Subject: Driverless pallet stacker for our warehouse projects

Hello,

We fit out warehouses and need a driverless pallet stacker, 300 a year. It fetches pallets from the floor and sets them into racking, day and night, in dry halls where people walk the same aisles. We want no wires or tape in the floor. It must conform to ISO 3691-4.

The load is 1,500 kg with its centre 600 mm from the fork face. Pallets are open-bottomed, 1,000 wide and 1,200 deep. Their two entries are 430 apart between centres, each 220 wide and 100 high. The top shelf is at 2,700 mm, and a full load should get there within 35 seconds. Travel at 1.3 m/s or better. A normal hour is ten full pallets, each carried 60 m and lifted to the top shelf. It should manage four such hours between charges, and 250,000 full lifts in its life.

Doors are 2,400 mm high, and the truck must keep under 3,800 mm with its forks right up. Keep it within 1,050 mm wide and 2,100 mm long, with a turning radius under 1,450 mm. Some sites have upper floors, so the empty truck may weigh 1,000 kg at most. Floors have hollows up to 6 mm deep, and it must not lose its grip in them.

It charges itself at our 48 V, 60 A wall stations. These press three contacts, one above another at 24 mm pitch, against the truck's right flank as seen from its nose. The middle one is a signal contact and sits 390 mm above the floor.

Our own works will build it. They cut, bend and weld steel, with all welding by hand. They have no press tools or injection moulds, and 300 a year won't justify any.

Regards,
Warehouse projects

## Design

## What the load and the building ask

The load is 14.7 kN at 600 mm. To clear a 2,700 shelf the pallet must rise a little above it, and the forks meet it 100 above its foot. I take a fork height of 3,000, from 84 at the bottom: 2,916 of lift under a 2,400 door.

## Where the load stands

| Layout | At the brief's limits | Verdict |
|---|---|---|
| Counterbalanced | Load about 750 ahead of the axle; all the truck's mass at most 750 behind it: 1,500 kg | Over 1,000 kg |
| Legs outside the pallet | 1,000 + two legs of 60 + clearance = over 1,120 wide | Over 1,050 |
| Legs under the forks | Open-bottomed pallets let them in | Chosen |

The load rollers stand 630 from the fork face, toward the tips, so the rated load lies between them and the drive wheel. Each roller carries 8.3 kN against a rating of 9.6 kN (980 kg).

Each leg is a 95.25 × 57.15 bar. At its root: 8,260 N × 736 mm / 51,850 mm³ = 117 MPa. The forks are inverted channels that nest over the legs, with 5.3 a side. Above each roller a thin lid in the fork's top leaves 6 of room.

## Lifting 2.9 m from under a 2.4 m door

A single-stage mast would have to stand about 3.4 m tall. A cylinder acting directly on the forks would be longer than its 2,916 stroke. So an inner mast rises 1,458 and two leaf chains double it. With no driver to look between the rails, one central cylinder serves, with one rod seal to maintain.

With about 110 kg of carriage and 150 kg of inner mast, rod and sheave, the cylinder needs 2 × 1,610 × 9.81 + 1,472 = 33 kN. On a 50.8 rod (2,027 mm²) that is 163 bar. Even pinned over its full 3.13 m, with the rod's section throughout, the column buckles at 69 kN.

The chains pull 690 mm from the load centre. Carriage rollers 343 apart therefore take about 15.5 kN each, against 45 kN static. The chains' 16 kN goes through a collar into a 31.75 cross tie, strutted to the mast head; the collar only steadies the cylinder's neck.

## The fork heel

The heel sees the most fatigue. Two 9.53 ribs run in one piece from under each fork up the carriage plate, with 7.94 doublers. Just past the corner, bending gives 128 MPa (4.05 kNm, I = 1.17 × 10⁶ mm⁴, 36.9 to the lower edge). The corner itself has a 25 radius; I estimate 240 MPa there and 350,000 lifts for its welds, still to be tested.

## Steering and grip

Fixed rollers in the legs put the turning centre on their axle. Two unsteered drive wheels at the nose would scrub about that point, so one steered, driven wheel on the centre line turns 90° each way.

Rigid castors beside it could leave it hanging in a hollow. Each castor instead sits on a sprung arm: 750 N, 65 N/mm, 8 mm of travel each way. A 6 mm hollow costs 6.4 at the castors, which stand 1.07 times as far from the load axle, and the drive wheel keeps 6.6 − 2 × 1.17 × 1.07 = 4.1 kN while their wheels stand sideways. Nose first, the wheels trail 30 toward the arms' pivots and bear at 125 instead of 155. Each then pushes 1.55 kN, which leaves 6.6 − 2 × 1.55 × 1.04 = 3.4 kN. With 1.5 of tyre wear the springs would need 7.5 × 1.04 × 155 / 125 = 9.7 of travel: the castors meet their stops and the drive wheel hangs. The stops must be shortened to allow 10, and the truck's lean worked out again.

| Axis | Needs | Has |
|---|---|---|
| Traction | 2,400 kg × 9.81 × 0.025 × 0.115 m = 68 Nm | 4.8 × 24 × 0.92 = 106 Nm; gearbox rated 500 |
| Steering | 0.6 × 7 kN × 75 mm / 4 = 79 Nm | 40 × 5 × 0.95 = 190 Nm; bearing 173 kN static |
| Lift | 33 kN | 36 kN at 180 bar; relief valve at 200 bar |

The machined drive plate is screwed to the welded shelf on three pads, so the shelf can't warp the bearing's seat.

## Pieces for a welding shop

| Pieces | Material | Process and what it asks |
|---|---|---|
| Chassis plates, shelves | S355, mostly 12.7 | Laser, hand welded; flat outlines |
| Legs, foot beam | S355 bar | Sawn; one section for all |
| Mast rails | S355 channel, 114.3 × 50.8 × 15.9 | Sawn, drilled |
| Drive plate | S355, 25.4 | Plasma cut, seats milled in one set-up |
| Forks | S355, cold-forming grade, 6.35 | Laser, bent on R8 |
| Cylinder | S355 tube and ends, iron gland, chromed rod | Turned, sawn |
| Steering gears | 42CrMo4 | Turned, hobbed |
| Skirt | S235, 4.76 | Laser, bent |
| Metal covers | DC01, 1.5 to 1.9 | Laser, bent, powder coated |
| Deck, corner panels | ABS | Vacuum formed; one-sided tools, draft and wide radii |
| Lidar cage | 6061-T6 | Laser, sawn, anodised |
| Charging block, strips | Acetal, nickelled copper | Milled; laser |

Legs and forks are welded in jigs set from one gauge, because their 5.3 clearance depends on both.

Motors, gearbox, wheels, bearings, power pack, battery, drives and sensors are bought. Turned, milled, hobbed and vacuum-formed pieces must be ordered outside your works.

## Finding the way among people

A lidar above the mast head navigates. Three safety scanners watch the nose and flanks, a pressure-sensitive edge wraps the nose, and two stop buttons sit on the deck. A safety controller switches the scanner fields and limits travel to 0.3 m/s with raised forks or forks first.

The spring brake gives 16 × 24 = 384 Nm, or 3.3 kN at the tyre. Grip limits this to about 2.7 kN at a friction of 0.5 (steering is sized for 0.6, its own worst case), so 1.5 m/s takes 1.0 m to stop, plus reaction. A field of 1.3 m would leave only 0.2 s for scanner, controller and brake to react, so it reaches 2.0 m. With 0.1 m allowed for the scanner's own error, 0.9 m is left, or 0.6 s. Their delay is still to be measured, and if it is longer, the field must grow again. The scanners see 3 m, but the truck will stop more often in narrow aisles.

## Leads that move

The traction motor turns with the wheel. Its five leads hang in a free loop between two glands, which avoids slip rings. The carriage cable runs over a pulley on the inner mast, kept taut by a spring. The DN6 hose is fixed at both ends, since the cylinder's foot doesn't move.

## Building and servicing

Weld chassis and outer mast as one. Fit load rollers and castors. Build the inner mast with cylinder and carriage, and lower it in. Then come chains, power pack, side covers, drive unit, logic panel, battery, deck and lidar; the front cover hangs on two hooks and closes the bay. The battery lifts out with the deck off. Shims between the castors and their arms come out as the drive tyre wears.

## Check against the brief

| Target | Verdict |
|---|---|
| 1,500 kg at 600 | Met by calculation: about 240 MPa at the forks' corner, yield 355; load test to follow |
| Pallet entries | Met: forks 170 wide at 430 centres, top at 84 |
| 2,700 shelf | Met: forks reach 3,000 |
| Lift in 35 s | 28 s at 104 mm/s; to be tested |
| 1.3 m/s | Met: 1.5, or 1.47 on a tyre worn by 3 |
| Ten pallets an hour | 360 s each: 80 to drive 60 m and back, 28 to lift, 252 left to lower and manoeuvre; to be tested |
| Door, ceiling | Met: 2,143; 3,433 at the piston's stop |
| Width, length | Met: 940; 1,892 |
| Turning radius | Met: about 1,295 over the bumper |
| Mass | Met: 900 kg |
| 6 mm hollows | Met on a new tyre: 3.4 kN stays on the drive wheel; missed with 1.5 of tyre wear until the castors have 10 of travel |
| Four hours | 3.36 kWh / 580 W (estimated) = 5.8 h with a new battery; to be tested |
| Wall station | Met: strips at 366, 390 and 414 |
| 250,000 lifts | To be tested |
| No wires or tape in the floor | Met: it navigates by lidar |
| No press tools or injection moulds | Met: no piece we make needs them |
| ISO 3691-4 | To be assessed, braking, stability and the view behind a pallet included |

Weak spots:

- **Sideways stability.** The pallet entries fix a narrow track. With a 1.2 m high load at full height the centre of gravity is near 2.7 m. The line over the outer edges of load roller and drive wheel passes only 0.19 m beside it, so about 0.07 g makes the truck lean onto a castor's stop, and little more tips it. Hence the speed limit. The vehicle controller, which reads the lidar, also keeps the forks below 500 until the truck stands square to the rack. Up to there the centre of gravity stays near (1,500 × 1.1 + 900 × 0.8) / 2,400 = 1.0 m, and a lean takes about 0.19 g. With the forks higher, the safety controller allows the drive wheel only 5° each way, to keep straight. Past that it stops the truck, which can still lower its load.
- **Behind a carried pallet.** The scanners are in its shadow there, and only the fork-tip sensors look back. So before it travels forks first, the truck lifts its forks to 300, and keeps to 0.3 m/s. The pallet's feet are then at 200, and the side scanners see beneath it in their plane, at about 140. The middle of its far edge lies 18° inward of straight back. With 270° of view they reach 45° inward, and the mast leaves 46° open, so together they cover the pallet's full width; this is still to be tested under load. With the forks lower, the safety controller allows only 1.5 m at a time forks first, also at 0.3 m/s, enough to enter a pallet. On that stretch the weak spot remains, as the fork tips have no room for a scanner. It stays open: either the truck gets a detector that sees people past the pallet, or people must be kept out of the pallet bays, which I have yet to ask you.
- **Alike plugs.** Several small plugs on the input and output board fit each other's sockets, so each lead has a label that names its socket. A label doesn't prevent a mix-up, so the plugs must be keyed.
- **Battery plug.** It is reached only with the front cover off. The deck's key turns the battery's output off; if the standard asks for more, an isolator must go outside the cover.

The long field, the ban on high turns and the view beneath the pallet all protect people, so I won't release the truck before each has been tested on it.

design.py (build123d, millimetres) builds the pieces and their assembly, and ends with product, the parts list, where each made piece names the folder of its shop programs. Its other words: bodies: what moves as one, the first standing still; joins: how the copies of a body hold; joints: a tree, each at 0 in the pose drawn; stops: copies that meet at the end of a range; couples: gears, screws, belts and cables; rolls: how it runs on the floor; springs: their two ends; cables: drawn only; order: each copy with the way it comes from, and how far; show: about six seconds of the product at work; along: threaded on before the wire is fixed; carries: the load of its use; yearly: how many are made in a year; spec: the ratings, loads, sizes and flows of such a product; drives: what moves each axis; tools: tool points with their payload; unit: two parts of one bought reducer or screw. Part 1 of 6:

FILE: design.py
import math

from build123d import *


# x runs across the truck, y from the nose to the fork tips with 0 at the fork face, z up.
# Parts of the inner mast and the carriage are sized in their lowest position.

# ---- stock sheet and plate
GAUGE_16, GAUGE_14, GAUGE_12, GAUGE_11 = 1.52, 1.9, 2.66, 3.04
PLATE_5, PLATE_6, PLATE_8, PLATE_10 = 4.76, 6.35, 7.94, 9.53
PLATE_13, PLATE_16, PLATE_19, PLATE_25, PLATE_32 = 12.7, 15.88, 19.05, 25.4, 31.75
ABS_WALL = 3
CLEAR = {3: 3.4, 4: 4.5, 5: 5.5, 6: 6.6, 8: 9, 10: 11, 12: 13.5}  # ISO 273 medium
PITCH = {3: 0.5, 4: 0.7, 5: 0.8, 6: 1, 8: 1.25, 10: 1.5, 12: 1.75, 16: 1.5, 32: 1.5}
CLINCH = {4: (5.4, 7.9), 5: (6.4, 8.7)}  # self-clinching nuts: hole and body
SIDES = (1, -1)
UP, DOWN, FORE, AFT, RIGHT, LEFT = (0, 0, 1), (0, 0, -1), (0, -1, 0), (0, 1, 0), (1, 0, 0), (-1, 0, 0)

# ---- lift
FORK_LOW, FORK_HIGH = 84, 3000
STROKE = (FORK_HIGH - FORK_LOW) / 2
RESERVE = 8  # the lift is switched off this far before the piston meets its stop
MAST_UP = 23
FORK_UP = 2 * MAST_UP

# ---- legs and load rollers
TRACK = 430  # forks and legs, for an open-bottom 1200 x 1000 pallet
LEG_W, LEG_H, LEG_TOP, LEG_FRONT = 95.25, 57.15, 70, -390  # a rated pallet adds 103 MPa at the root, where the weld toes are ground
AXLE_Y, AXLE_D, AXLE_PIN_D, AXLE_PIN_L = 630, 20, 3, 40
ROLLER_D, ROLLER_W, ROLLER_HUB = 75, 90, 59
ROLLER_ROOM = 44  # from the axle to the leg's end and to the toe
LEG_CHEEK_FRONT, LEG_TIP = 480, 700
LEG_LEAD, LEG_LEAD_ANGLE = 2.4, 30  # on the cheeks' top edges: the outer one leads the fork's rib down, the inner one takes the weld
AXLE_L = LEG_W + 2 * PLATE_8
B6204, B6307, MAST_ROLLER = (20, 47, 14), (35, 80, 21), (35, 82, 28)  # bore, outside, width

# ---- chassis
BASE_TOP = LEG_TOP + PLATE_13
SIDE_X = 390
SKIRT_Z0, SKIRT_Z1, SKIRT_END = 48, 183, -205
SKIRT_PLAN = [(0, -638), (337, -597), (SIDE_X, -527), (SIDE_X, SKIRT_END)]
SKIRT_BENDS = [6, 6, 110, 6, 6]
SLOT_X, SLOT_Z0, SLOT_Z1 = 352, 123, 162  # the front scanner looks through it
SKIRT_HOLE_X, SKIRT_HOLE_Z, SKIRT_HOLE_D = 150, 106, 17
BUMPER_Z0, BUMPER_H, BUMPER_DEPTH = 50, 28, 22
GUARD_Z0, GUARD_Z1 = 44, 112
GUARD_PLAN = [(SIDE_X, -340), (412, -340), (470, -208), (470, -101), (SIDE_X - 14, -101)]
GUARD_LID_Z = BASE_TOP + 25
GUARD_SCREWS = [(403, -315), (425, -225)]
WEB_X, WEB_FRONT = 181, -557
SHELF_Z, SHELF_FRONT = 263, -582
SHELF_TOP = SHELF_Z + PLATE_13
TRAY_Z, TRAY_FRONT = 715, -508
TRAY_TOP = TRAY_Z + PLATE_6
BULKHEAD_SHOULDER, BULKHEAD_TOP, BULKHEAD_NECK = 1000, 1024, 275
LOOM_WAY = (350, -262)  # looms pass both shelves here, on each side
FLOOR_WAY = (130, -283)  # looms from the nose and the mast foot
BATTERY_WAY, LOOM_HOLE = (322, -340), 36
CARRIAGE_CABLE_Z, ENCODER_CABLE = 116, (105, 122)  # through the bulkhead
WHEEL_GUARD_Z0, WHEEL_GUARD_Z1 = 110, 176  # behind the slot
HOSE_X, HOSE_Y, HOSE_Z, HOSE_TURN_X, HOSE_BEND = -260, -262, 103, -175, 75  # DN6 to EN 857, at its least bend radius
CASTOR_AT, CASTOR_H, CASTOR_WHEEL, CASTOR_LEAD, CASTOR_TURN = (292, -490), 140, 100, 30, (38, 218)
CASTOR_HOLES = [(x, y) for x in (-52.5, 52.5) for y in (-40, 40)]
CASTOR_TOP, CASTOR_SHIMS = (128, 104, 10), 2  # a shim comes out for each 1.5 that the drive tyre wears
CASTOR_PLATE_Z = CASTOR_H + CASTOR_SHIMS * GAUGE_16

# ---- each castor hangs on a sprung arm and takes 750 N of the nose's 6.6 kN; the drive wheel keeps the rest, and 4 kN at the end of their travel
ARM_X, ARM_Y, ARM_Z, CASTOR_TRAVEL = 302, -335, CASTOR_PLATE_Z + PLATE_13 / 2, 8  # the pivot, and the travel each way
ARM_SWING = math.asin(CASTOR_TRAVEL / (ARM_Y - CASTOR_AT[1]))
ARM_W, ARM_BOSS_D, ARM_PIN_D, ARM_BUSH = 56, 38, 20, (23, 21.5, 30, 1.5)  # bush: outside, length, flange and its thickness
ARM_GAP, ARM_FRONT, ARM_REAR = ARM_W + 4, -400, -285  # of its two brackets
DROOP_Y = ARM_Y - 43  # a second pin catches the arm from below
DROOP_Z = ARM_Z - ((PLATE_13 + ARM_PIN_D) / 2 + (ARM_Y - DROOP_Y) * math.sin(ARM_SWING)) / math.cos(ARM_SWING)
COIL_D, COIL_WIRE, COIL_TURNS, COIL_PRELOAD = 38, 6.35, 8, 11.5  # 65 N/mm
COIL_Z = CASTOR_PLATE_Z + PLATE_13
COIL_L, CAP_SCREWS = SHELF_TOP - COIL_Z, [(0, -34), (0, 34)]
BUMP_D = 22.225  # a bar inside the spring catches the arm from above, and so limits the truck's lean
BUMP_Z = ARM_Z + PLATE_13 / 2 / math.cos(ARM_SWING) + (ARM_Y - CASTOR_AT[1] + BUMP_D / 2) * math.tan(ARM_SWING)

# ---- mast
RAIL_W, RAIL_H, RAIL_WALL = 114.3, 50.8, 15.875
OUTER_X, OUTER_FRONT, OUTER_TOP = 373, -218, 2017
OUTER_Y, OUTER_REAR = OUTER_FRONT + RAIL_W / 2, OUTER_FRONT + RAIL_W
BULKHEAD_Y = OUTER_FRONT - PLATE_13
NEST = 56  # from one rail's back to the next stage's mounting face
INNER_X, INNER_FRONT, INNER_Z0, INNER_TOP = OUTER_X - NEST, OUTER_FRONT + 6, 86, 1967
INNER_Y, INNER_Z1 = INNER_FRONT + RAIL_W / 2, INNER_TOP - PLATE_19
CHEEK_X = INNER_X - NEST
MAST_ROLLER_Z, CARRIAGE_ROLLER_Z = (130, 530), (125, 468)  # 750 MPa on the tracks; the rollers come in steps of 0.3, and are picked to the gauged rails
OVERTRAVEL, CHEEK_NECK = 10, 30  # of the carriage past its top height, for setting the chains; half the cheek's width at its upper roller
STUB_HOLE, STUB_BOSS_L, STUB_GROOVE = 38, 15, 8  # a stub's boss is let into the plate, and welded from behind in this groove
STUB_SHOULDER_D, STUB_SHOULDER, STUB_L, PAD_SHIM = 46, 4.5, 37, 1
CROSS_Z0, CROSS_Z1, CROSS_DIP, CROSS_DIP_X = 130, 192, 42, 26  # its middle dips to pass under the cylinder's neck
HEAD_Z0 = 1858
HEAD_PLAN = [(0, -280), (360, -280), (SIDE_X, -238), (SIDE_X, OUTER_REAR)]
HEAD_RIB_Z = (HEAD_Z0 + 4, OUTER_TOP - PLATE_13)
TIE_Z, TIE_FRONT, TIE_X, TIE_NOTCH = 1700, -278, 350, (34, -240)
TIE_Z0, TIE_Z1 = TIE_Z - PLATE_32 / 2, TIE_Z + PLATE_32 / 2
STRUT_X, STRUT_FRONT, STRUT_REAR = 80, -272, -244  # two struts pass the chains' pull from the tie to the head
TIE_HOLES = (-222, -203, -102, -81, -33, 138)  # M5, for cable ties and options
MAST_COVER_Z0, MAST_COVER_X = BULKHEAD_SHOULDER + 3, 283
MAST_SCREW_X, MAST_SCREW_Z = 335, (1146, 1638, 1791)
LAMP_Y, LAMP_Z, LAMP_L, LAMP_SCREWS = -150, 1438, 392, (-170, 170)

# ---- cylinder, sheave and chains
RAM_Y, BARREL_D, BARREL_WALL, ROD_D = -158, 69.85, 6.35, 50.8  # a plunger cylinder: the gland seals on the rod, and oil lies on both sides of the piston
BORE_D = BARREL_D - 2 * BARREL_WALL  # drawn tube; no seal runs in it
BARREL_Z0, PISTON_Z, PISTON_L, ROD_SEAT = 130, 140, 58, 6
FOOT_D, FOOT_SPIGOT, FOOT_SPIGOT_L = 70, 30, 12
ROOT_STEP, ROOT_GAP, FOOT_BEVEL = 0.6, 3, 50  # the barrel's full-wall butt weld: the step that it stands on, the root's opening, the bevel
COLLAR_Z, COLLAR_X, COLLAR_FRONT, COLLAR_SCREW = TIE_Z0 - PLATE_19, 68, -262, (55, -248)
NECK_D, NECK_WAIST, NECK_BORE, NECK_SOCKET = 98, 86, 70, 25  # its only weld lies at the socket's mouth, 46 below the gland's end
NECK_Z0, NECK_STEP_Z, NECK_Z1, BLEED_Z, BLEED_ANGLE = 1630, 1690, 1722, 1670, 60
STOP_Z, STOP_H = PISTON_Z + PISTON_L + STROKE + RESERVE, 12
BARREL_Z1 = NECK_Z0 + NECK_SOCKET
GLAND_L, GLAND_H, GLAND_PCD, GLAND_BOLTS = NECK_Z1 - STOP_Z - STOP_H, 14, 84, 8
ROD_Z0, YOKE_Z, YOKE_X = PISTON_Z + PISTON_L - ROD_SEAT, 1753, 42
SHEAVE_Z, CHAIN_R, CHAIN_X, CHAIN_H, CHAIN_W = 1868, 68, 19, 15, 24
SHEAVE_W, SHEAVE_PIN_FLAG = 76, 26
POST_FRONT = INNER_FRONT + PLATE_13
POST_X, POST_W, POST_DEPTH, POST_WALL = 148, 25.4, 76.2, 3.175
CARRIAGE_CABLE_D = 6
PULLEY_Y, PULLEY_Z, PULLEY_R, PULLEY_W, PULLEY_RIM = -143, 1796, 8 * CARRIAGE_CABLE_D, 16, 55
KEEPER_Z = PULLEY_Z + PULLEY_RIM + 4  # a screw over the pulley keeps the cable in its groove
PULLEY_X = POST_X - 3 - PULLEY_W / 2
TENSION_AT, EYE_BOLT_H = (PULLEY_X - 11, PULLEY_Y - PULLEY_R), 22  # a spring pulls the cable taut with 30 N, and follows the chains by 30 each way
TENSION_D, TENSION_WIRE, TENSION_L = 12, 1.6, 170
TENSION_Z = BASE_TOP + EYE_BOLT_H - 4 - TENSION_WIRE / 2
GRIP_Z, GRIP_L = TENSION_Z + TENSION_L - 2 - TENSION_WIRE / 2, 70

# ---- carriage and forks
FORK_W, FORK_H, FORK_L, FORK_BEND = 170, 60, 1232, 8
FORK_NOSE, FORK_TAPER = 40, (150, 520)  # the flanges run out to this depth
FORK_END = FORK_L - 27  # the tip guard takes the rest
RIB_X, RIB_END = FORK_W / 2 - PLATE_6 - FORK_BEND - PLATE_10 - 0.3, 1000  # next to the bends, 5.3 clear of the legs' cheeks
DOUBLER_X, DOUBLER_END, DOUBLER_RISE, DOUBLER_LAND = RIB_X - PLATE_8, 300, 120, 8  # 5.3 clear of the legs, and ending before their cheeks; the land takes its fillet weld
HEEL_R, HEEL_TAB = 25, 50  # ribs and doublers turn the heel's corner on a radius, and run on flush in the fork's top; the welds there are ground to match
RELIEF_W, RELIEF_L, RELIEF_R = 102, 44, 6  # a window over the load roller; its thin lid is welded in and ground flush, and clears the roller by 6
CARRIAGE_Y, CARRIAGE_X, CARRIAGE_TOP = -74, 385, 390
CARRIAGE_FACE = CARRIAGE_Y + PLATE_13
SHANK_TOP = 370
LUG_Z, WIRE_Y = 215, RAM_Y + CHAIN_R - 4
HOOP_W, HOOP_T, HOOP_R, HOOP_Y, HOOP_Z0, HOOP_Z1 = 38.1, 9.525, 45, -76, 100, 445  # its top bar clears the chains by 6
FLAP_Z0, FLAP_Z1, FLAP_EAR, FLAP_X = 100, 262, 72, 400
FLAP_PIVOT, FLAP_SWING = (-16, 236), 13  # at rest the flap slants, foot first, so that a load flush with its pallet trips it
FLAP_SPRING_Z, SPRING_GUIDE_L = 150, 35
TIP_SCREW_Y, TIP_Z = (1150, 1180), FORK_LOW - 28
TIP_X = FORK_W / 2 - PLATE_6 - 0.3
CLIP_Y, CLIP_RISE = (100, 500, 880), 4  # clips of the tip sensors' cables

# ---- drive unit
STEER_Y, WHEEL_D, WHEEL_W, WHEEL_PCD = -420, 230, 75, 80
RING_BORE, RING_D, RING_H, RING_INNER_PCD, RING_OUTER_PCD, RING_TRACK, RING_SINK = 160, 295, 35, 184, 270, 227.5, 10.8
RING_HOLES = 12
DRIVE_FEET, DRIVE_PAD = [(-208, -315), (-208, -535), (208, -400)], 6  # on three pads, the welded shelf can't warp the machined drive plate
DRIVE_PLATE_Z, RING_RECESS = SHELF_TOP + DRIVE_PAD, 3
DRIVE_PLATE_TOP = DRIVE_PLATE_Z + PLATE_25
RING_Z, RING_SEAT, RING_OPENING = DRIVE_PLATE_TOP - RING_RECESS, RING_D + 0.06, 242  # only the outer ring lies on the plate
DRIVE_BAY = 284  # the drive unit swings here
POST_SEAT, POST_SPIGOT = 16, 5  # bored seats and spigots hold the gears' centres to 0.15
MODULE, GEAR_TEETH, PINION_TEETH, GEAR_W, GEAR_HUB_H, BACKLASH = 3, 90, 18, 25, 4, 0.15
GEAR_Z = RING_Z + RING_H
GEAR_TOP = GEAR_Z + GEAR_HUB_H + GEAR_W
MESH = MODULE * (GEAR_TEETH + PINION_TEETH) / 2
ENCODER_ANGLE = -48
SERVO_AT = (MESH, STEER_Y)
ENCODER_AT = (MESH * math.cos(math.radians(ENCODER_ANGLE)), STEER_Y + MESH * math.sin(math.radians(ENCODER_ANGLE)))
SERVO_PLATE_Z = GEAR_TOP + 16
SERVO_Z = SERVO_PLATE_Z + PLATE_10
SERVO_POSTS = [(172, -345), (238, -440), (178, -555)]
SERVO_PCD, SERVO_PILOT, SERVO_SHAFT, ENCODER_PCD, ENCODER_PILOT = 70, 50, 20, 48, 36
SERVO_BORES = [(SERVO_PILOT + 0.04, [SERVO_AT]), (ENCODER_PILOT + 0.04, [ENCODER_AT]), (POST_SEAT, SERVO_POSTS)]
MOTOR_D, MOTOR_H, MOTOR_PILOT, MOTOR_FLANGE, MOTOR_SHAFT = 150, 200, 110, 12, 19
BRAKE_H, BRAKE_PCD = 48, 112
BOX_ANGLE, BOX_R, BOX_D, BOX_H = 210, 108, 42, 34  # the motor's terminal box, between two of its bolts
TAB_R, TAB_W, LOOP_R, LOOP_Z = 126, 46, 285, 500  # the motor's leads hang from a tab under the tray, out to that radius, and turn back up at that height
MOTOR_GLAND_D, MOTOR_GLAND_H, MOTOR_GLAND_PCD = 32, 30, 14  # M32 x 1.5, five holes
LAY_X, SPUR_RATIO, BEVEL_RATIO, SPUR_Z = 70, 4, 6, 252

# ---- body shell
COVER_Z0, COVER_Z1, DECK_Z0, DECK_TOP = 186, 993, 996, 1124
NOSE_Y, CREASE_R, SEAM_X, SEAM_Y, FACET = -627, 150, 341, -585, 58
SHELL_REAR = -222
DECK_REAR = BULKHEAD_Y - PLATE_6  # a finger's gap of 25 to the inner mast's crossmember, for 100 down from the deck
SKIN_PLAN = [(0, NOSE_Y), (SEAM_X, SEAM_Y), (SIDE_X, SEAM_Y + FACET), (SIDE_X, SHELL_REAR)]
DECK_BROW, DECK_KNEE = 1046, -338  # the slope's height over the seam, and where it levels out
DECK_SLOPE = math.degrees(math.atan2(DECK_TOP - DECK_BROW, DECK_KNEE - SEAM_Y))
DECK_DRAFT, RECESS = 4, 11
WINDOW_X = 306  # the service opening in the frame
COVER_SCREW_X, COVER_SCREW_Z = 324, (240, 941)
HOOK_Z, HOOK_H, HOOK_BARB = 870, 16, 2  # the cover hangs on two hooks while its screws are out
BUTTON_PITCH, BUTTON_V, STOP_X, STOP_V, KEY_V = 62, -128, 234, -172, -80  # v runs up the slope from the knee
GROMMET_D, SCREEN_CABLE_Y, HEAD_CABLE_Z = 18, -262, (1892, 1992)
PANEL_HOLE = 22.5  # IEC 60947-5-1
PANEL_FRONT, PANEL_KNEE, PANEL_PEAK = -332, 1001, 1061
PANEL_STUDS = [(y, z) for y in (-290, -255) for z in (295, 930)]
CORNER_SCREW = (-457, 575)
CHARGER_Y, CHARGER_Z, CHARGER_W, CHARGER_H = -350, 390, 210, 154
CHARGER_SCREWS = [(CHARGER_Y + y, CHARGER_Z + z) for y in (-94, 94) for z in (-64, 64)]
BLOCK_W, BLOCK_H, BLOCK_T, BLOCK_R, BLOCK_CHAMFER, BLOCK_SCREW, BLOCK_SINK, BLOCK_SINK_D = 150, 86, 17, 6, 2, 58, 6, 10
STRIP_W, STRIP_H, STRIP_Z, STRIP_SINK, STRIP_SCREW = 126, 22, 24, 6, 28
CONTACT_WINDOW = (88, 74, 8)  # in the charging plate and the corner panel, for the lugs
LUG_T, LUG_REACH, LUG_L = 2, 14, 22  # angled lugs, 16 mm2, M6
SLEEVE_HOLE = 10.2  # copper sleeves carry the screws' pull and the current through the block
POCKET_W, POCKET_H, POCKET_R = STRIP_W + 0.6, STRIP_H + 0.6, 5.3
PILOT_W, PILOT_H = 76, 10  # the strip in the middle tells the controller that the charger is docked
PILOT_POCKET = (PILOT_W + 0.6, PILOT_H + 0.6)
SCREEN_W, SCREEN_H, SCREEN_T, SCREEN_LEAN, SCREEN_FOOT = 280, 196, 30, 16, -324
STAND_W, STAND_SCREWS = 272, [(-95, -260), (95, -260)]
DECK_BRACKET_X, DECK_BRACKET_Z, DECK_BRACKET_Z0, DECK_RIB_X, DECK_RIB_Z0 = 188, 1008, 965, 205, 1035
CONTROLS_FRONT, CONTROLS_REAR, CONTROLS_UNDER = STOP_V - 30, KEY_V + 32, RECESS + ABS_WALL + GAUGE_12

# ---- sensor head
HOOD_X, HOOD_Z0, HOOD_Z1, HOOD_FRONT, HOOD_CHIN = 82, 1771, 1935, -487, -460
HOOD_LEAN = math.degrees(math.atan2(HOOD_CHIN - HOOD_FRONT, HOOD_Z1 - HOOD_Z0))
EYE_DROP, EYE_W, EYE_H, HOOD_RIM = 42, 84, 50, 8
CAGE_Y, CAGE_TOP, CAGE_POST_D, POST_WASHER, CAGE_EYE = -385, 2143, 14.287, 3, (32, -45)
CAGE_POSTS = [(x, y) for x in (-106, 106) for y in (-41, 41)]
CAGE_FEET = [(x, y) for x in (-62, 62) for y in (-36, 36)]
LEVEL_GAP, LEVEL_SCREWS, LIDAR_SCREWS = 15, [(x, y) for x in (-62, 62) for y in (-12, 12)], [(-35, -30), (35, 30), (-35, 30), (35, -30)]
BRACKET_SCREWS = [(x, z) for x in (-56, 56) for z in (1880, 1900)]

# ---- electrics
SCANNER_W, SCANNER_EAR = 68, 42
FRONT_SCANNER, SIDE_SCANNER = (0, -595), (428, -156)
PACK_AT, PACK_SCREW, TANK_D = (-274, -388), 70, 150
BATTERY_AT, BATTERY_SIZE = (68, -346), (456, 216, 236)  # it is lifted out by its handles, with the deck off
BATTERY_SCREWS = [(x, y) for x in (-198, 198) for y in (-84, 26)]  # from under the tray
PLUG_X, PLUG_Z, PLUG_H, PLUG_W, PLUG_SINK = 190, 130, 64, 54, 14  # on its front, beside the logic panel
SOCKET_AT, SOCKET_SCREW = (STRIP_SCREW, -STRIP_Z), 24  # of the hand charger's socket, on the left
LOGIC_Y, LOGIC_X0, LOGIC_X1, LOGIC_TOP, LOGIC_ROW = -468, -186, 218, 960, 850
LOGIC_FEET = [(x, -493) for x in (-160, 15, 180)]
BOARD_W, BOARD_H, BOARD_T, BOARD_AT, STANDOFF = 130, 120, 1.6, (150, LOGIC_ROW), 10
BOARD_HOLES = [(x, y) for x in (-60, 60) for y in (-55, 55)]
BOARD_PLUGS = {"supply": -49, "charging contactor": -38, "controller": -28, "CAN": -16, "lower switch": -4, "carriage": 11, "sounder": 25, "safety": 36, "coils": 48,  # along its lower edge
               "left lamp": -47, "upper switch": 39, "right lamp": 50}  # along its upper edge, with the deck's controls
DECK_PLUGS = range(-35, 26, 12)
UNITS = {  # width, height, depth and screw of each boxed unit
    "Pump drive": (150, 110, 58, 5), "Traction drive": (150, 110, 58, 5), "Steering drive": (90, 110, 48, 5),
    "Converter": (70, 110, 48, 5), "Contactor": (56, 60, 60, 5), "Precharge unit": (44, 50, 40, 5), "Fuse holder": (90, 80, 50, 5), "Return post": (70, 30, 55, 5),
    "Controller": (190, 130, 52, 4), "Safety controller": (60, 90, 80, 4), "Sounder": (50, 50, 34, 4), "Junction box": (56, 50, 44, 4),
    "Flap sensor": (36, 36, 56, 4), "Mast switch": (18, 24, 20, 4), "Height encoder": (70, 56, 62, 5)}
EAR = 3  # thickness of their mounting flanges
DRIVE_ROW, SWITCH_ROW = 625, 440
TOP_SWITCH = (40, CROSS_Z1 + STROKE)  # it looks past the chain anchor and the barrel

# ---- looms are tied this far off the plates
LOOM_RISE, LOOM_D, LOOM_TIE_HOLE = BULKHEAD_Y - LOOM_WAY[1], 30, 6.5
FOOT_LOOM, POWER_LOOM, MOTOR_LOOM, LOW_LOOM, HIGH_LOOM = 335, 525, TRAY_Z - LOOM_RISE, TRAY_TOP + LOOM_RISE, 945  # their heights
LEVEL_TIES = [(x, FOOT_LOOM) for x in (-305, -110, 100, 240)] + [(x, POWER_LOOM) for x in (34, 120, 236)]
UPRIGHT_TIES = [(LOOM_WAY[0], 480), (LOOM_WAY[0], 620), (-LOOM_WAY[0], 480), (-LOOM_WAY[0], 800)]
LOGIC_TIES = [(x, z) for x in (-100, 76, 208) for z in (LOW_LOOM, HIGH_LOOM)]
TRAY_TIE, WALL_TIES = (LOOM_WAY[0], -420), [(y, HIGH_LOOM) for y in (-350, -460)]


# ================================================================ sketches, holes and places
def outline(points):
    """A closed sketch; a point's third number is its corner radius."""
    if sum(a[0] * b[1] - b[0] * a[1] for a, b in zip(points, points[1:] + points[:1])) < 0:
        points = points[::-1]
    with BuildSketch() as shape:
        Polygon(*[p[:2] for p in points], align=None)
        for x, y, radius in (p for p in points if len(p) == 3 and p[2]):
            fillet(shape.vertices().sort_by_distance((x, y, 0))[0], radius)
    return shape.sketch


def oblong(x0, x1, y0, y1, radius=0):
    return outline([(x0, y0, radius), (x1, y0, radius), (x1, y1, radius), (x0, y1, radius)])


def both(half):
    """A line from its right half, which runs outward from the middle."""
    return [(-p[0], *p[1:]) for p in half[::-1] if p[0]] + list(half)


def inset(path, depth):
    """The path moved to its left, by one depth or one for each leg."""
    depths = depth if isinstance(depth, (list, tuple)) else [depth] * (len(path) - 1)
    ways = [(Vector(*b[:2]) - Vector(*a[:2])).normalized() for a, b in zip(path, path[1:])]
    normals = [Vector(-w.Y, w.X) for w in ways]
    moved = [Vector(*path[0][:2]) + normals[0] * depths[0]]
    for point, m, n, d, e in zip(path[1:], normals, normals[1:], depths, depths[1:]):
        turn = m.X * n.Y - m.Y * n.X
        step = Vector(d * n.Y - e * m.Y, e * m.X - d * n.X) / turn if abs(turn) > 1e-9 else m * d
        moved.append(Vector(*point[:2]) + step)
    moved.append(Vector(*path[-1][:2]) + normals[-1] * depths[-1])
    return [(p.X, p.Y) for p in moved]


def strip(path, thickness, radius):
    """The section of a bent sheet. The path is its outside and turns left; radius: inside, one or one for each bend."""
    radii = [0, *(radius if isinstance(radius, (list, tuple)) else [radius] * (len(path) - 2)), 0]
    outside = [(*p[:2], r and r + thickness) for p, r in zip(path, radii)]
    inside = [(*p, r) for p, r in zip(inset(path, thickness), radii)]
    return outline(outside + inside[::-1])


def chamfered(points):
    """A turned half section (radius, height); a point's third number is its chamfer."""
    result = []
    for before, point, after in zip(points[-1:] + points[:-1], points, points[1:] + points[:1]):
        corner = Vector(*point[:2])
        cuts = [corner + (Vector(*p[:2]) - corner).normalized() * point[2] for p in (before, after)] if len(point) == 3 else [corner]
        result += [(c.X, c.Y) for c in cuts]
    return result


def section(points):
    return Plane.XZ * outline(chamfered(points))


def sleeve_section(bore, outside, length, edge=0.3):
    return [(r, z, edge) if edge else (r, z) for r, z in ((bore / 2, 0), (outside / 2, 0), (outside / 2, length), (bore / 2, length))]


def ring_of(diameter, count, start=0, centre=(0, 0)):
    turns = [math.radians(start + 360 * k / count) for k in range(count)]
    return [(centre[0] + diameter / 2 * math.cos(a), centre[1] + diameter / 2 * math.sin(a)) for a in turns]


def about(centre, points):
    return [(centre[0] + x, centre[1] + y) for x, y in points]


def paired(points):
    return [(side * x, y) for side in SIDES for x, y in points]


def seat(x, y, z, way=UP):
    """A place whose z axis points along way."""
    return Location(Plane((x, y, z), x_dir=AFT if abs(way[0]) == 1 else UP if way[0] else RIGHT, z_dir=way))


def across(y):
    """For a plate drawn in x and z: its rear face lies at y."""
    return seat(0, y, 0, FORE)


def along(x, thickness, side=1):
    """For a plate drawn in y and z: its inner face lies x from the middle, on that side."""
    return seat(x if side > 0 else -x - thickness, 0, 0, RIGHT)


def on_front(plan, x, z):
    """A place on the V-shaped front of a plan, facing out."""
    (_, nose), (corner_x, corner_y) = plan[:2]
    slope = (corner_y - nose) / corner_x
    return seat(x, nose + abs(x) * slope, z, tuple(Vector(math.copysign(slope, x), -1).normalized()))


def rod(diameter, z0, z1, places=((0, 0),), mode=Mode.ADD):
    with Locations(*places):
        with Locations((0, 0, (z0 + z1) / 2)):
            Cylinder(diameter / 2, abs(z1 - z0), mode=mode)


def block(x0, x1, y0, y1, z0, z1, mode=Mode.ADD):
    with Locations(((x0 + x1) / 2, (y0 + y1) / 2, (z0 + z1) / 2)):
        Box(abs(x1 - x0), abs(y1 - y0), abs(z1 - z0), mode=mode)


def holes(diameter, points):
    with Locations(*points):
        Hole(diameter / 2)


def pierce(diameter, places, depth):
    """Holes through one wall, from places on its outside."""
    rod(diameter, -depth - 0.5, 0.5, places, Mode.SUBTRACT)


def drilled(diameter, places, depth):
    """Blind holes that end in the drill's point."""
    rod(diameter, -depth, 0, places, Mode.SUBTRACT)
    with Locations(*places):
        with Locations(Pos(0, 0, -depth) * Rot(180, 0, 0)):
            Cone(diameter / 2, 0, diameter / 2 / math.tan(math.radians(59)), align=(Align.CENTER, Align.CENTER, Align.MIN), mode=Mode.SUBTRACT)


def tapped(size, places, depth):
    drilled(round(size - PITCH[size] + 0.01, 1), places, depth + 3 * PITCH[size])
    rod(size, -depth, 0, places, Mode.SUBTRACT)


def countersunk(size, places, depth):
    pierce(CLEAR[size], places, depth)
    with Locations(*places):
        Cone(0, 1.12 * size + 0.1, 1.12 * size + 0.1, align=(Align.CENTER, Align.CENTER, Align.MAX), mode=Mode.SUBTRACT)


def slots(width, length, points, angle=0):
    with BuildSketch() as sketch:
        with Locations(*points):
            SlotOverall(length, width, angle)
    extrude(sketch.sketch, 30, mode=Mode.SUBTRACT)


def fold(start, x0, x1, angle, radius, thickness):
    """Bends the sheet that lies on plane start up along its x axis; gives the plane of the new flange."""
    hinge = Axis(start.origin + start.z_dir * (radius + thickness), start.x_dir)
    revolve(Plane(start.origin, x_dir=start.x_dir, z_dir=-start.y_dir) * oblong(x0, x1, 0, thickness), hinge, angle)
    return Plane(start.location * Pos(0, 0, radius + thickness) * Rot(angle, 0, 0) * Pos(0, 0, -radius - thickness))


def toothed(teeth):
    """An involute spur gear's outline, 20 degrees, with a tooth on the x axis."""
    pitch = MODULE * teeth / 2
    base, root, tip = pitch * math.cos(math.radians(20)), pitch - 1.25 * MODULE, pitch + MODULE
    involute = lambda r: math.sqrt(max(r * r / base / base - 1, 0)) - math.acos(min(base / r, 1))
    half = lambda r: (math.pi * MODULE / 2 - BACKLASH) / (2 * pitch) + involute(pitch) - involute(r)
    polar = lambda r, a: (r * math.cos(a), r * math.sin(a))
    start = max(base, root)
    radii = [start + (tip - start) * (k / 5) ** 1.5 for k in range(6)]
    with BuildSketch() as gear:
        with BuildLine():
            for turn in (2 * math.pi * k / teeth for k in range(teeth)):
                for hand in SIDES:
                    Spline(*[polar(r, turn + hand * half(r)) for r in radii])
                    if base > root:
                        Line(polar(root, turn + hand * half(base)), polar(base, turn + hand * half(base)))
                ThreePointArc(polar(tip, turn - half(tip)), polar(tip, turn), polar(tip, turn + half(tip)))
                ThreePointArc(polar(root, turn + half(start)), polar(root, turn + math.pi / teeth), polar(root, turn + 2 * math.pi / teeth - half(start)))
        make_face()
    return gear.sketch


def unit_holes(name):
    width, height, _, size = UNITS[name]
    if name == "Mast switch":
        return [(-width / 2 - size - 2, 0), (width / 2 + size + 2, 0)]
    return [(x, y) for x in ((-width / 2 + 10, width / 2 - 10) if width > 60 else (0,)) for y in (-height / 2 - size - 2, height / 2 + size + 2)]


BULKHEAD_UNITS = [("Pump drive", (-115, DRIVE_ROW)), ("Traction drive", (45, DRIVE_ROW)), ("Steering drive", (178, DRIVE_ROW)), ("Converter", (268, DRIVE_ROW)),
                  ("Contactor", (80, SWITCH_ROW)), ("Contactor", (272, SWITCH_ROW)), ("Fuse holder", (178, SWITCH_ROW)), ("Return post", (-60, SWITCH_ROW)),
                  ("Precharge unit", (13, SWITCH_ROW)), ("Sounder", (-160, SWITCH_ROW)), ("Mast switch", (-90, (CROSS_Z0 + CROSS_Z1) / 2))]
LOGIC_UNITS = [("Controller", (-20, LOGIC_ROW)), ("Safety controller", (-153, LOGIC_ROW))]
JUNCTION_AT, FLAP_SENSOR_AT, HEIGHT_ENCODER_AT = (PULLEY_X, 215), (70, 135), (82, -146)
SKIRT_INSIDE = inset(both(SKIRT_PLAN), PLATE_5)[3:]
FRAME_PATH = inset(both(SKIN_PLAN), [ABS_WALL, ABS_WALL + 1, GAUGE_16, GAUGE_16, ABS_WALL + 1, ABS_WALL])
FRAME_X = SIDE_X - ABS_WALL - GAUGE_11
GUARD_INSIDE = inset(GUARD_PLAN, PLATE_5)
SLOPE = Pos(0, DECK_KNEE, DECK_TOP) * Rot(DECK_SLOPE, 0, 0)
BUTTON_SEATS = [SLOPE * Pos(k * BUTTON_PITCH, BUTTON_V, -RECESS) for k in range(-2, 3)]
STOP_SEATS = [SLOPE * Pos(side * STOP_X, STOP_V, -RECESS) for side in SIDES]
KEY_SEAT = SLOPE * Pos(-STOP_X, KEY_V, -RECESS)
CONTROL_SEATS = STOP_SEATS + BUTTON_SEATS + [KEY_SEAT]
SCREEN_BACK = Pos(0, SCREEN_FOOT, DECK_TOP + SCREEN_T * math.sin(math.radians(SCREEN_LEAN)) + 0.5) * Rot(90 - SCREEN_LEAN, 0, 0) * Pos(0, SCREEN_H / 2, -SCREEN_T)
VESA = [(x, y) for x in (-37.5, 37.5) for y in (-37.5, 37.5)]  # VESA 75
EYE = Pos(0, HOOD_FRONT, HOOD_Z1) * Rot(90 + HOOD_LEAN, 0, 0) * Pos(0, -EYE_DROP, 0)
CAMERA_SCREWS = [(-25, -440), (25, -440)]
SCANNER_SEATS = [Pos(*FRONT_SCANNER), *[Pos(side * SIDE_SCANNER[0], SIDE_SCANNER[1]) * Rot(0, 0, 90 * side) for side in SIDES]]
SCANNER_SCREWS = [place * Pos(x, 0) for place in SCANNER_SEATS for x in (-SCANNER_EAR, SCANNER_EAR)]
COVER_SEATS = [on_front(SKIN_PLAN, side * COVER_SCREW_X, z) for side in SIDES for z in COVER_SCREW_Z]
HOOK_SEATS = [on_front(SKIN_PLAN, side * COVER_SCREW_X, HOOK_Z) * Pos(0, 0, -GAUGE_16) for side in SIDES]
FRAME_NUTS = [p * Pos(0, 0, -GAUGE_16 - GAUGE_11) * Rot(180, 0, 0) for p in COVER_SEATS] + [
    seat(side * FRAME_X, y, z, (-side, 0, 0)) for side in SIDES for y, z in CHARGER_SCREWS + [CORNER_SCREW]]
LOGIC_NUTS = [seat(x, LOGIC_Y, z, AFT) for name, centre in LOGIC_UNITS for x, z in about(centre, unit_holes(name))]
SHELF_WAYS = paired([LOOM_WAY]) + [FLOOR_WAY, (HOSE_X, HOSE_Y)]
TRAY_WAYS = paired([LOOM_WAY]) + [BATTERY_WAY, (HOSE_X, HOSE_Y)]
RING_SCREWS, DRIVE_BOLTS = (ring_of(circle, RING_HOLES, 180 / RING_HOLES) for circle in (RING_OUTER_PCD, RING_INNER_PCD))
GLAND_SCREWS = ring_of(GLAND_PCD, GLAND_BOLTS, 180 / GLAND_BOLTS)
WHEEL_GUARD_SCREW = (WEB_X + PLATE_13 / 2, (SLOT_Z0 + SLOT_Z1) / 2)
FLAP_CABLE = (FLAP_SENSOR_AT[0] + 44, FLAP_SENSOR_AT[1])
STRAP_AT, BUMPER_LEAD = (-98, -606), on_front(SKIRT_PLAN, 230, BUMPER_Z0 + BUMPER_H / 2 - 2)


# ================================================================ chassis
def make_leg():
    with BuildPart() as leg:
        extrude(oblong(-LEG_W / 2, LEG_W / 2, -LEG_H / 2, LEG_H / 2), AXLE_Y - ROLLER_ROOM - LEG_FRONT)
    return leg.part


def make_leg_toe():
    with BuildPart() as toe:
        extrude(oblong(-LEG_W / 2, LEG_W / 2, -LEG_H / 2, LEG_H / 2), LEG_TIP - AXLE_Y - ROLLER_ROOM)
    return toe.part


def make_foot_beam():
    """Ties the legs together under the cylinder, whose thrust it carries"""
    with BuildPart() as beam:
        extrude(oblong(-LEG_W / 2, LEG_W / 2, -LEG_H / 2, LEG_H / 2), TRACK - LEG_W)
        countersunk(8, [seat(0, -LEG_H / 2, (TRACK - LEG_W) / 2, FORE)], LEG_H)  # the cylinder's foot is screwed down through it
    return beam.part


LEG_LEAD_H = LEG_LEAD / math.tan(math.radians(LEG_LEAD_ANGLE))


def leg_cheek_blank():
    with BuildPart() as cheek:
        extrude(oblong(LEG_CHEEK_FRONT, LEG_TIP, LEG_TOP - LEG_H, LEG_TOP, 4), PLATE_8)
        holes(AXLE_D, [(AXLE_Y, ROLLER_D / 2)])
    return cheek.part


def make_leg_cheek():
    with BuildPart() as cheek:
        add(leg_cheek_blank())
        for face, land in ((0, LEG_LEAD), (PLATE_8, PLATE_8 - LEG_LEAD)):
            extrude(Plane.YZ * outline([(LEG_TOP - LEG_LEAD_H, face), (LEG_TOP, face), (LEG_TOP, land)]), LEG_TIP, mode=Mode.SUBTRACT)
        pierce(AXLE_PIN_D, [seat(AXLE_Y, LEG_TOP, PLATE_8 / 2, AFT)], LEG_H)  # for the spring pin that locks the axle
    return cheek.part


AXLE_SECTION = [(0, 0), (AXLE_D / 2 - 0.01, 0, 1), (AXLE_D / 2 - 0.01, AXLE_L, 1), (0, AXLE_L)]
AXLE_SLEEVE_SECTION = sleeve_section(AXLE_D + 0.3, 27, ROLLER_W - 2 * B6204[2])
AXLE_RING_SECTION = sleeve_section(AXLE_D + 0.3, 27, (LEG_W - ROLLER_W) / 2 - 0.3, 0)


def make_load_axle():
    with BuildPart() as axle:
        revolve(section(AXLE_SECTION))
        pierce(AXLE_PIN_D, [seat(0, AXLE_D / 2, AXLE_L - PLATE_8 / 2, AFT)], AXLE_D)
    return axle.part


def make_axle_sleeve():
    with BuildPart() as sleeve:
        revolve(section(AXLE_SLEEVE_SECTION))
    return sleeve.part


def make_axle_ring():
    with BuildPart() as ring:
        revolve(section(AXLE_RING_SECTION))
    return ring.part


def make_base_plate():
    nose, corner, side, _ = SKIRT_INSIDE
    castor_x, castor_y = CASTOR_AT
    bay = 94  # the castors swing here
    front = (castor_x - bay, nose[1] + (corner[1] - nose[1]) * (castor_x - bay) / corner[0])
    near, far = ARM_X - ARM_GAP / 2, ARM_X + ARM_GAP / 2  # the castor's arm comes up through a notch
    notch = [(near, castor_y + bay), (near, ARM_Y + 26, 6), (far, ARM_Y + 26, 6), (far, castor_y + bay)]
    wing = [(side[0], GUARD_INSIDE[0][1]), (*GUARD_INSIDE[1], 6), (*GUARD_INSIDE[2], 6), (*GUARD_INSIDE[3], 6)]
    with BuildPart() as plate:
        extrude(outline(both([(*nose, 120), (*front, 4), (castor_x - bay, castor_y + bay, 40), *notch, (side[0], castor_y + bay), *wing])), PLATE_13)
        holes(DRIVE_BAY, [(0, STEER_Y)])
        holes(FOOT_SPIGOT + 0.4, [(0, RAM_Y)])
        holes(4, SCANNER_SCREWS)
        holes(5, paired(GUARD_SCREWS) + about(HEIGHT_ENCODER_AT, unit_holes("Height encoder")) + [STRAP_AT, TENSION_AT])
    return plate.part


def make_bulkhead():
    with BuildPart() as plate:
        with BuildSketch():
            add(outline(both([(OUTER_X, BASE_TOP), (OUTER_X, BULKHEAD_SHOULDER, 5), (BULKHEAD_NECK, BULKHEAD_SHOULDER, 10), (BULKHEAD_NECK, BULKHEAD_TOP, 10)])))
            add(oblong(HOSE_X + 8, HOSE_X + 52, HOSE_Z - 10, HOSE_Z + 30, 10), mode=Mode.SUBTRACT)
        extrude(amount=PLATE_13)
        for name, centre in BULKHEAD_UNITS:
            holes(UNITS[name][3], about(centre, unit_holes(name)))
        holes(14, [BULKHEAD_UNITS[-1][1]])  # the lower mast switch looks through it
        holes(GROMMET_D, [ENCODER_CABLE])
        holes(LOOM_TIE_HOLE, LEVEL_TIES + UPRIGHT_TIES)
        holes(16, [(PULLEY_X, CARRIAGE_CABLE_Z)])  # cable gland, M16 x 1.5
        countersunk(5, [seat(side * DECK_BRACKET_X, DECK_BRACKET_Z, 0, DOWN) for side in SIDES], PLATE_13)  # flush: the inner mast passes here
    return plate.part


def make_web():
    with BuildPart() as web:
        extrude(oblong(WEB_FRONT, BULKHEAD_Y, BASE_TOP, SHELF_Z), PLATE_13)
        extrude(oblong(DROOP_Y - 22, ARM_Y + 22, DROOP_Z - 22, ARM_Z + 22, 20), PLATE_13, mode=Mode.SUBTRACT)  # the castor's pins go in through it
        tapped(5, [seat(WEB_FRONT, WHEEL_GUARD_SCREW[1], PLATE_13 / 2, LEFT)], 11)
    return web.part


def make_wheel_guard():
    with BuildPart() as guard:
        extrude(oblong(-WEB_X - 16, WEB_X + 16, WHEEL_GUARD_Z0, WHEEL_GUARD_Z1, 4), GAUGE_14)
        slots(CLEAR[5], 9, paired([WHEEL_GUARD_SCREW]))
    return guard.part


def make_slot_cover():
    """Shuts the scanner's slot in front of a castor."""
    with BuildPart() as cover:
        extrude(oblong(WEB_X + PLATE_13, SLOT_X + 8, WHEEL_GUARD_Z0, WHEEL_GUARD_Z1), PLATE_5)
        holes(CLEAR[6], [(SLOT_X - 8, WHEEL_GUARD_SCREW[1])])
    return cover.part


def make_castor_shim():
    w, d, _ = CASTOR_TOP
    with BuildPart() as shim:
        extrude(oblong(-w / 2, w / 2, -d / 2, d / 2, 10), GAUGE_16)
        holes(CLEAR[10], CASTOR_HOLES)
    return shim.part


def make_castor_plate():
    """The castor's arm"""
    (x, y), (w, d, _) = CASTOR_AT, CASTOR_TOP
    half = lambda side: [(x + side * (w / 2 + 2), y - d / 2 - 6, 10), (x + side * (w / 2 + 2), y + d / 2 + 6, 10), (ARM_X + side * ARM_W / 2, ARM_FRONT - 6, 10), (ARM_X + side * ARM_W / 2, ARM_Y - ARM_BOSS_D / 2)]
    with BuildPart() as plate:
        extrude(outline(half(1) + half(-1)[::-1]), PLATE_13)
        holes(10, about(CASTOR_AT, CASTOR_HOLES))
    return plate.part


ARM_BOSS_SECTION = sleeve_section(ARM_BUSH[0] - 0.02, ARM_BOSS_D, ARM_W, 0.8)  # the bushes' seat is reamed once the arm is welded on


def make_castor_boss():
    with BuildPart() as boss:
        revolve(section(ARM_BOSS_SECTION))
    return boss.part


def make_castor_bracket():
    with BuildPart() as bracket:
        extrude(outline([(ARM_FRONT, BASE_TOP), (ARM_REAR, BASE_TOP), (ARM_Y + 24, ARM_Z + 24, 18), (ARM_FRONT, ARM_Z + 24, 18)]), PLATE_10)
        holes(ARM_PIN_D, [(ARM_Y, ARM_Z), (DROOP_Y, DROOP_Z)])
    return bracket.part


def make_spring_cap():
    """Its two screws draw the castor's spring down"""
    with BuildPart() as cap:
        extrude(oblong(-24, 24, -48, 48, 14), PLATE_10)
        holes(CLEAR[8], CAP_SCREWS + [(0, 0)])
    return cap.part


def make_castor_stop():
    with BuildPart() as stop:
        rod(BUMP_D, 0, SHELF_TOP - BUMP_Z)
        tapped(8, [seat(0, 0, SHELF_TOP - BUMP_Z)], 20)
    return stop.part


def make_drive_shelf():
    with BuildPart() as shelf:
        extrude(outline(both([(250, SHELF_FRONT, 10), (FRAME_X, -505), (FRAME_X, BULKHEAD_Y - 8), (OUTER_X, BULKHEAD_Y)])), PLATE_13)
        holes(DRIVE_BAY, [(0, STEER_Y)])
        holes(12, DRIVE_FEET)
        holes(COIL_D + 4, paired([CASTOR_AT]))
        holes(8, paired(about(CASTOR_AT, CAP_SCREWS)))
        holes(LOOM_HOLE, SHELF_WAYS)
    return shelf.part


def drive_plate_blank():
    with BuildPart() as plate:
        extrude(outline([(60, -260, 30), (-60, -260, 30), (-232, -294, 20), (-232, -558, 20), (-70, -584, 30), (200, -584, 20), (262, -440, 20), (196, -318, 20), (134, -318, 20)]), PLATE_25)
        holes(RING_OPENING, [(0, STEER_Y)])
        holes(CLEAR[12], DRIVE_FEET)
    return plate.part


def make_drive_plate():
    """The steering bearing's seat and the servo posts' seats are milled in one set-up"""
    with BuildPart() as plate:
        add(drive_plate_blank())
        rod(RING_SEAT, PLATE_25 - RING_RECESS, PLATE_25, [(0, STEER_Y)], Mode.SUBTRACT)
        rod(POST_SEAT, PLATE_25 - POST_SPIGOT - 1, PLATE_25, SERVO_POSTS, Mode.SUBTRACT)
        holes(10, about((0, STEER_Y), RING_SCREWS))
        holes(8, SERVO_POSTS)
    return plate.part


def make_battery_tray():
    with BuildPart() as tray:
        extrude(outline(both([(FRAME_X, TRAY_FRONT), (FRAME_X, BULKHEAD_Y - 8), (OUTER_X, BULKHEAD_Y)])), PLATE_6)
        holes(TANK_D + 6, [PACK_AT])
        holes(LOOM_HOLE, TRAY_WAYS)
        holes(CLEAR[8], about(BATTERY_AT, BATTERY_SCREWS))
        holes(6, LOGIC_FEET + ring_of(2 * PACK_SCREW * math.sqrt(2), 4, 45, PACK_AT))
        holes(LOOM_TIE_HOLE, [TRAY_TIE, (0, STEER_Y)])
    return tray.part


def make_cable_tab():
    """Hangs under the battery tray, and holds the fixed end of the motor leads' loop"""
    half = TAB_W / 2
    with BuildPart() as tab:
        extrude(outline([(-half, -half, 10), (half, -half, 10), (half, LOOM_RISE), (-half, LOOM_RISE)]), PLATE_5)
        holes(MOTOR_GLAND_D + 0.5, [(0, 0)])
    return tab.part


def cut_front(plan, x, z0, z1, leg=0, mode=Mode.SUBTRACT):
    """Opens the front of a bent plan between two heights, out to x, with ends square to the sheet."""
    a, b = Vector(*plan[leg]), Vector(*plan[leg + 1])
    end, way = a + (b - a) * ((x - a.X) / (b.X - a.X)), (b - a).normalized()
    out, back = end + Vector(way.Y, -way.X) * 10, end - Vector(way.Y, -way.X) * 20
    extrude(Plane.XY.offset(z0) * outline(both([(out.X, -700), (out.X, out.Y), (back.X, back.Y)])), z1 - z0, mode=mode)

def make_skirt_rail():
    """The band over the scanner's slot is welded in after bending"""
    with BuildPart() as rail:
        extrude(Plane.XY.offset(SLOT_Z1) * strip(both(SKIRT_PLAN), PLATE_5, SKIRT_BENDS), SKIRT_Z1 - SLOT_Z1)
        cut_front(SKIRT_PLAN, SLOT_X, SLOT_Z1, SKIRT_Z1, 1, Mode.INTERSECT)
    return rail.part


def make_skirt():
    with BuildPart() as skirt:
        extrude(Plane.XY.offset(SKIRT_Z0) * strip(both(SKIRT_PLAN), PLATE_5, SKIRT_BENDS), SKIRT_Z1 - SKIRT_Z0)
        cut_front(SKIRT_PLAN, SLOT_X, SLOT_Z0, SKIRT_Z1, 1)
        cut_front(SKIRT_PLAN, 24, BASE_TOP + 2, 108)  # notch
        block(-500, 500, GUARD_PLAN[0][1], 0, 0, BASE_TOP, Mode.SUBTRACT)  # the base plate's wings pass here
        pierce(SKIRT_HOLE_D, [on_front(SKIRT_PLAN, side * SKIRT_HOLE_X, SKIRT_HOLE_Z) for side in SIDES], PLATE_5)
        pierce(8, [BUMPER_LEAD], PLATE_5)
    return skirt.part


def make_guard_wall():
    with BuildPart() as wall:
        extrude(strip(GUARD_PLAN, PLATE_5, 5), GUARD_Z1 - GUARD_Z0)
    return wall.part


def make_guard_lid():
    edge = inset(GUARD_PLAN, PLATE_5 + 1)
    x, y = SIDE_SCANNER
    with BuildPart() as lid:
        with BuildSketch():
            add(outline([(SIDE_X + 1, edge[0][1]), (*edge[1], 5), (*edge[2], 5), (edge[2][0], y - 42), (SIDE_X + 1, y - 42)]))
        extrude(amount=GAUGE_11)
        holes(CLEAR[5], GUARD_SCREWS)
    return lid.part


def make_body_frame():
    x = SIDE_X - ABS_WALL
    with BuildPart() as frame:
        extrude(Plane.XY.offset(SKIRT_Z1) * strip(FRAME_PATH, GAUGE_11, [6, 4, CREASE_R - GAUGE_11, 4, 6]), DECK_Z0 - 0.5 - SKIRT_Z1)
        cut_front(FRAME_PATH[3:], WINDOW_X, SKIRT_Z1 + 32, DECK_Z0 - 32)
        extrude(Plane.YZ * oblong(CHARGER_Y - 55, CHARGER_Y + 55, CHARGER_Z - 45, CHARGER_Z + 45, 10), 400, both=True, mode=Mode.SUBTRACT)
        pierce(CLINCH[5][0], FRAME_NUTS, GAUGE_11)
        for place in HOOK_SEATS:
            extrude(Plane(place).offset(1) * oblong(0, HOOK_H + HOOK_BARB + 4, -5, 5, 2), -GAUGE_11 - 2, mode=Mode.SUBTRACT)
        pierce(CLEAR[6], [seat(side * x, y, z, (side, 0, 0)) for side in SIDES for y, z in PANEL_STUDS], GAUGE_11)
    return frame.part


# ================================================================ mast
def channel():
    """The rail's section: its back lies on the x axis."""
    w, h, t = RAIL_W / 2, RAIL_H, RAIL_WALL
    return outline([(-w, 0), (w, 0), (w, h), (w - t, h), (w - t, t), (t - w, t), (t - w, h), (-w, h)])


def outer_rail(side):
    with BuildPart() as rail:
        extrude(channel(), OUTER_TOP - BASE_TOP)
        tapped(5, [seat(-side * RAIL_W / 2, OUTER_X - MAST_SCREW_X, z - BASE_TOP, (-side, 0, 0)) for z in MAST_SCREW_Z], 9)
    return rail.part


def make_outer_rail_right():
    return outer_rail(1)


def make_outer_rail_left():
    return outer_rail(-1)


def inner_rail(side):
    with BuildPart() as rail:
        extrude(channel(), INNER_TOP - INNER_Z0)
        pierce(STUB_HOLE, [seat(side * (OUTER_Y - INNER_Y), 0, z - INNER_Z0, FORE) for z in MAST_ROLLER_Z], RAIL_WALL)
    return rail.part


def make_inner_rail_right():
    return inner_rail(1)


def make_inner_rail_left():
    return inner_rail(-1)


def head_path():
    return [p for p in both(HEAD_PLAN) if p[0]]


def make_head():
    with BuildPart() as head:
        extrude(Plane.XY.offset(HEAD_Z0) * strip(head_path(), PLATE_6, 8), OUTER_TOP - HEAD_Z0)
        pierce(6, [seat(x, HEAD_PLAN[0][1], z, FORE) for x, z in BRACKET_SCREWS], PLATE_6)
        pierce(GROMMET_D, [seat(0, HEAD_PLAN[0][1], z, FORE) for z in HEAD_CABLE_Z], PLATE_6)  # camera and lidar cables
    return head.part


def make_head_rib():
    corner, side, _ = inset(head_path(), PLATE_6)[3:]
    half = [(*corner, 9), (*side, 9), (side[0], OUTER_FRONT + 8), (OUTER_X, OUTER_FRONT + 8), (OUTER_X, OUTER_FRONT),
            (INNER_X + 8, OUTER_FRONT), (INNER_X - 20, -243, 10)]
    with BuildPart() as rib:
        extrude(outline(both(half)), PLATE_13)
    return rib.part


def make_tie_strut():
    with BuildPart() as strut:
        extrude(oblong(STRUT_FRONT, STRUT_REAR, TIE_Z1, HEAD_RIB_Z[0]), PLATE_16)
    return strut.part


def make_cross_tie():
    """Welded to the outer rails; the chains rise through its notch."""
    x, y = TIE_NOTCH
    with BuildPart() as tie:
        extrude(outline(both([(TIE_X, TIE_FRONT, 12), (TIE_X, OUTER_FRONT), (x, OUTER_FRONT), (x, y, 6)])), PLATE_32)
        tapped(8, [seat(*p, 0, DOWN) for p in paired([COLLAR_SCREW])], 19)
        tapped(5, [seat(u, TIE_FRONT, PLATE_32 / 2, FORE) for u in TIE_HOLES], 10)
    return tie.part


def make_switch_tab():
    x, z = TOP_SWITCH
    with BuildPart() as tab:
        extrude(outline([(x - 45, z - 14, 4), (x + 28, z - 14, 4), (x + 28, TIE_Z0), (x - 45, TIE_Z0)]), PLATE_5)
        holes(4, about(TOP_SWITCH, unit_holes("Mast switch")))
        holes(11, [TOP_SWITCH])
    return tab.part


def make_mast_crossmember():
    end, floor, belly = INNER_X - RAIL_H, CROSS_Z1 - CROSS_DIP, BASE_TOP + 10
    with BuildPart() as member:
        extrude(outline(both([(55, belly, 20), (90, CROSS_Z0, 10), (end, CROSS_Z0), (end, CROSS_Z1), (CROSS_DIP_X, CROSS_Z1, 3), (CROSS_DIP_X, floor, 12)])), PLATE_13)
    return member.part
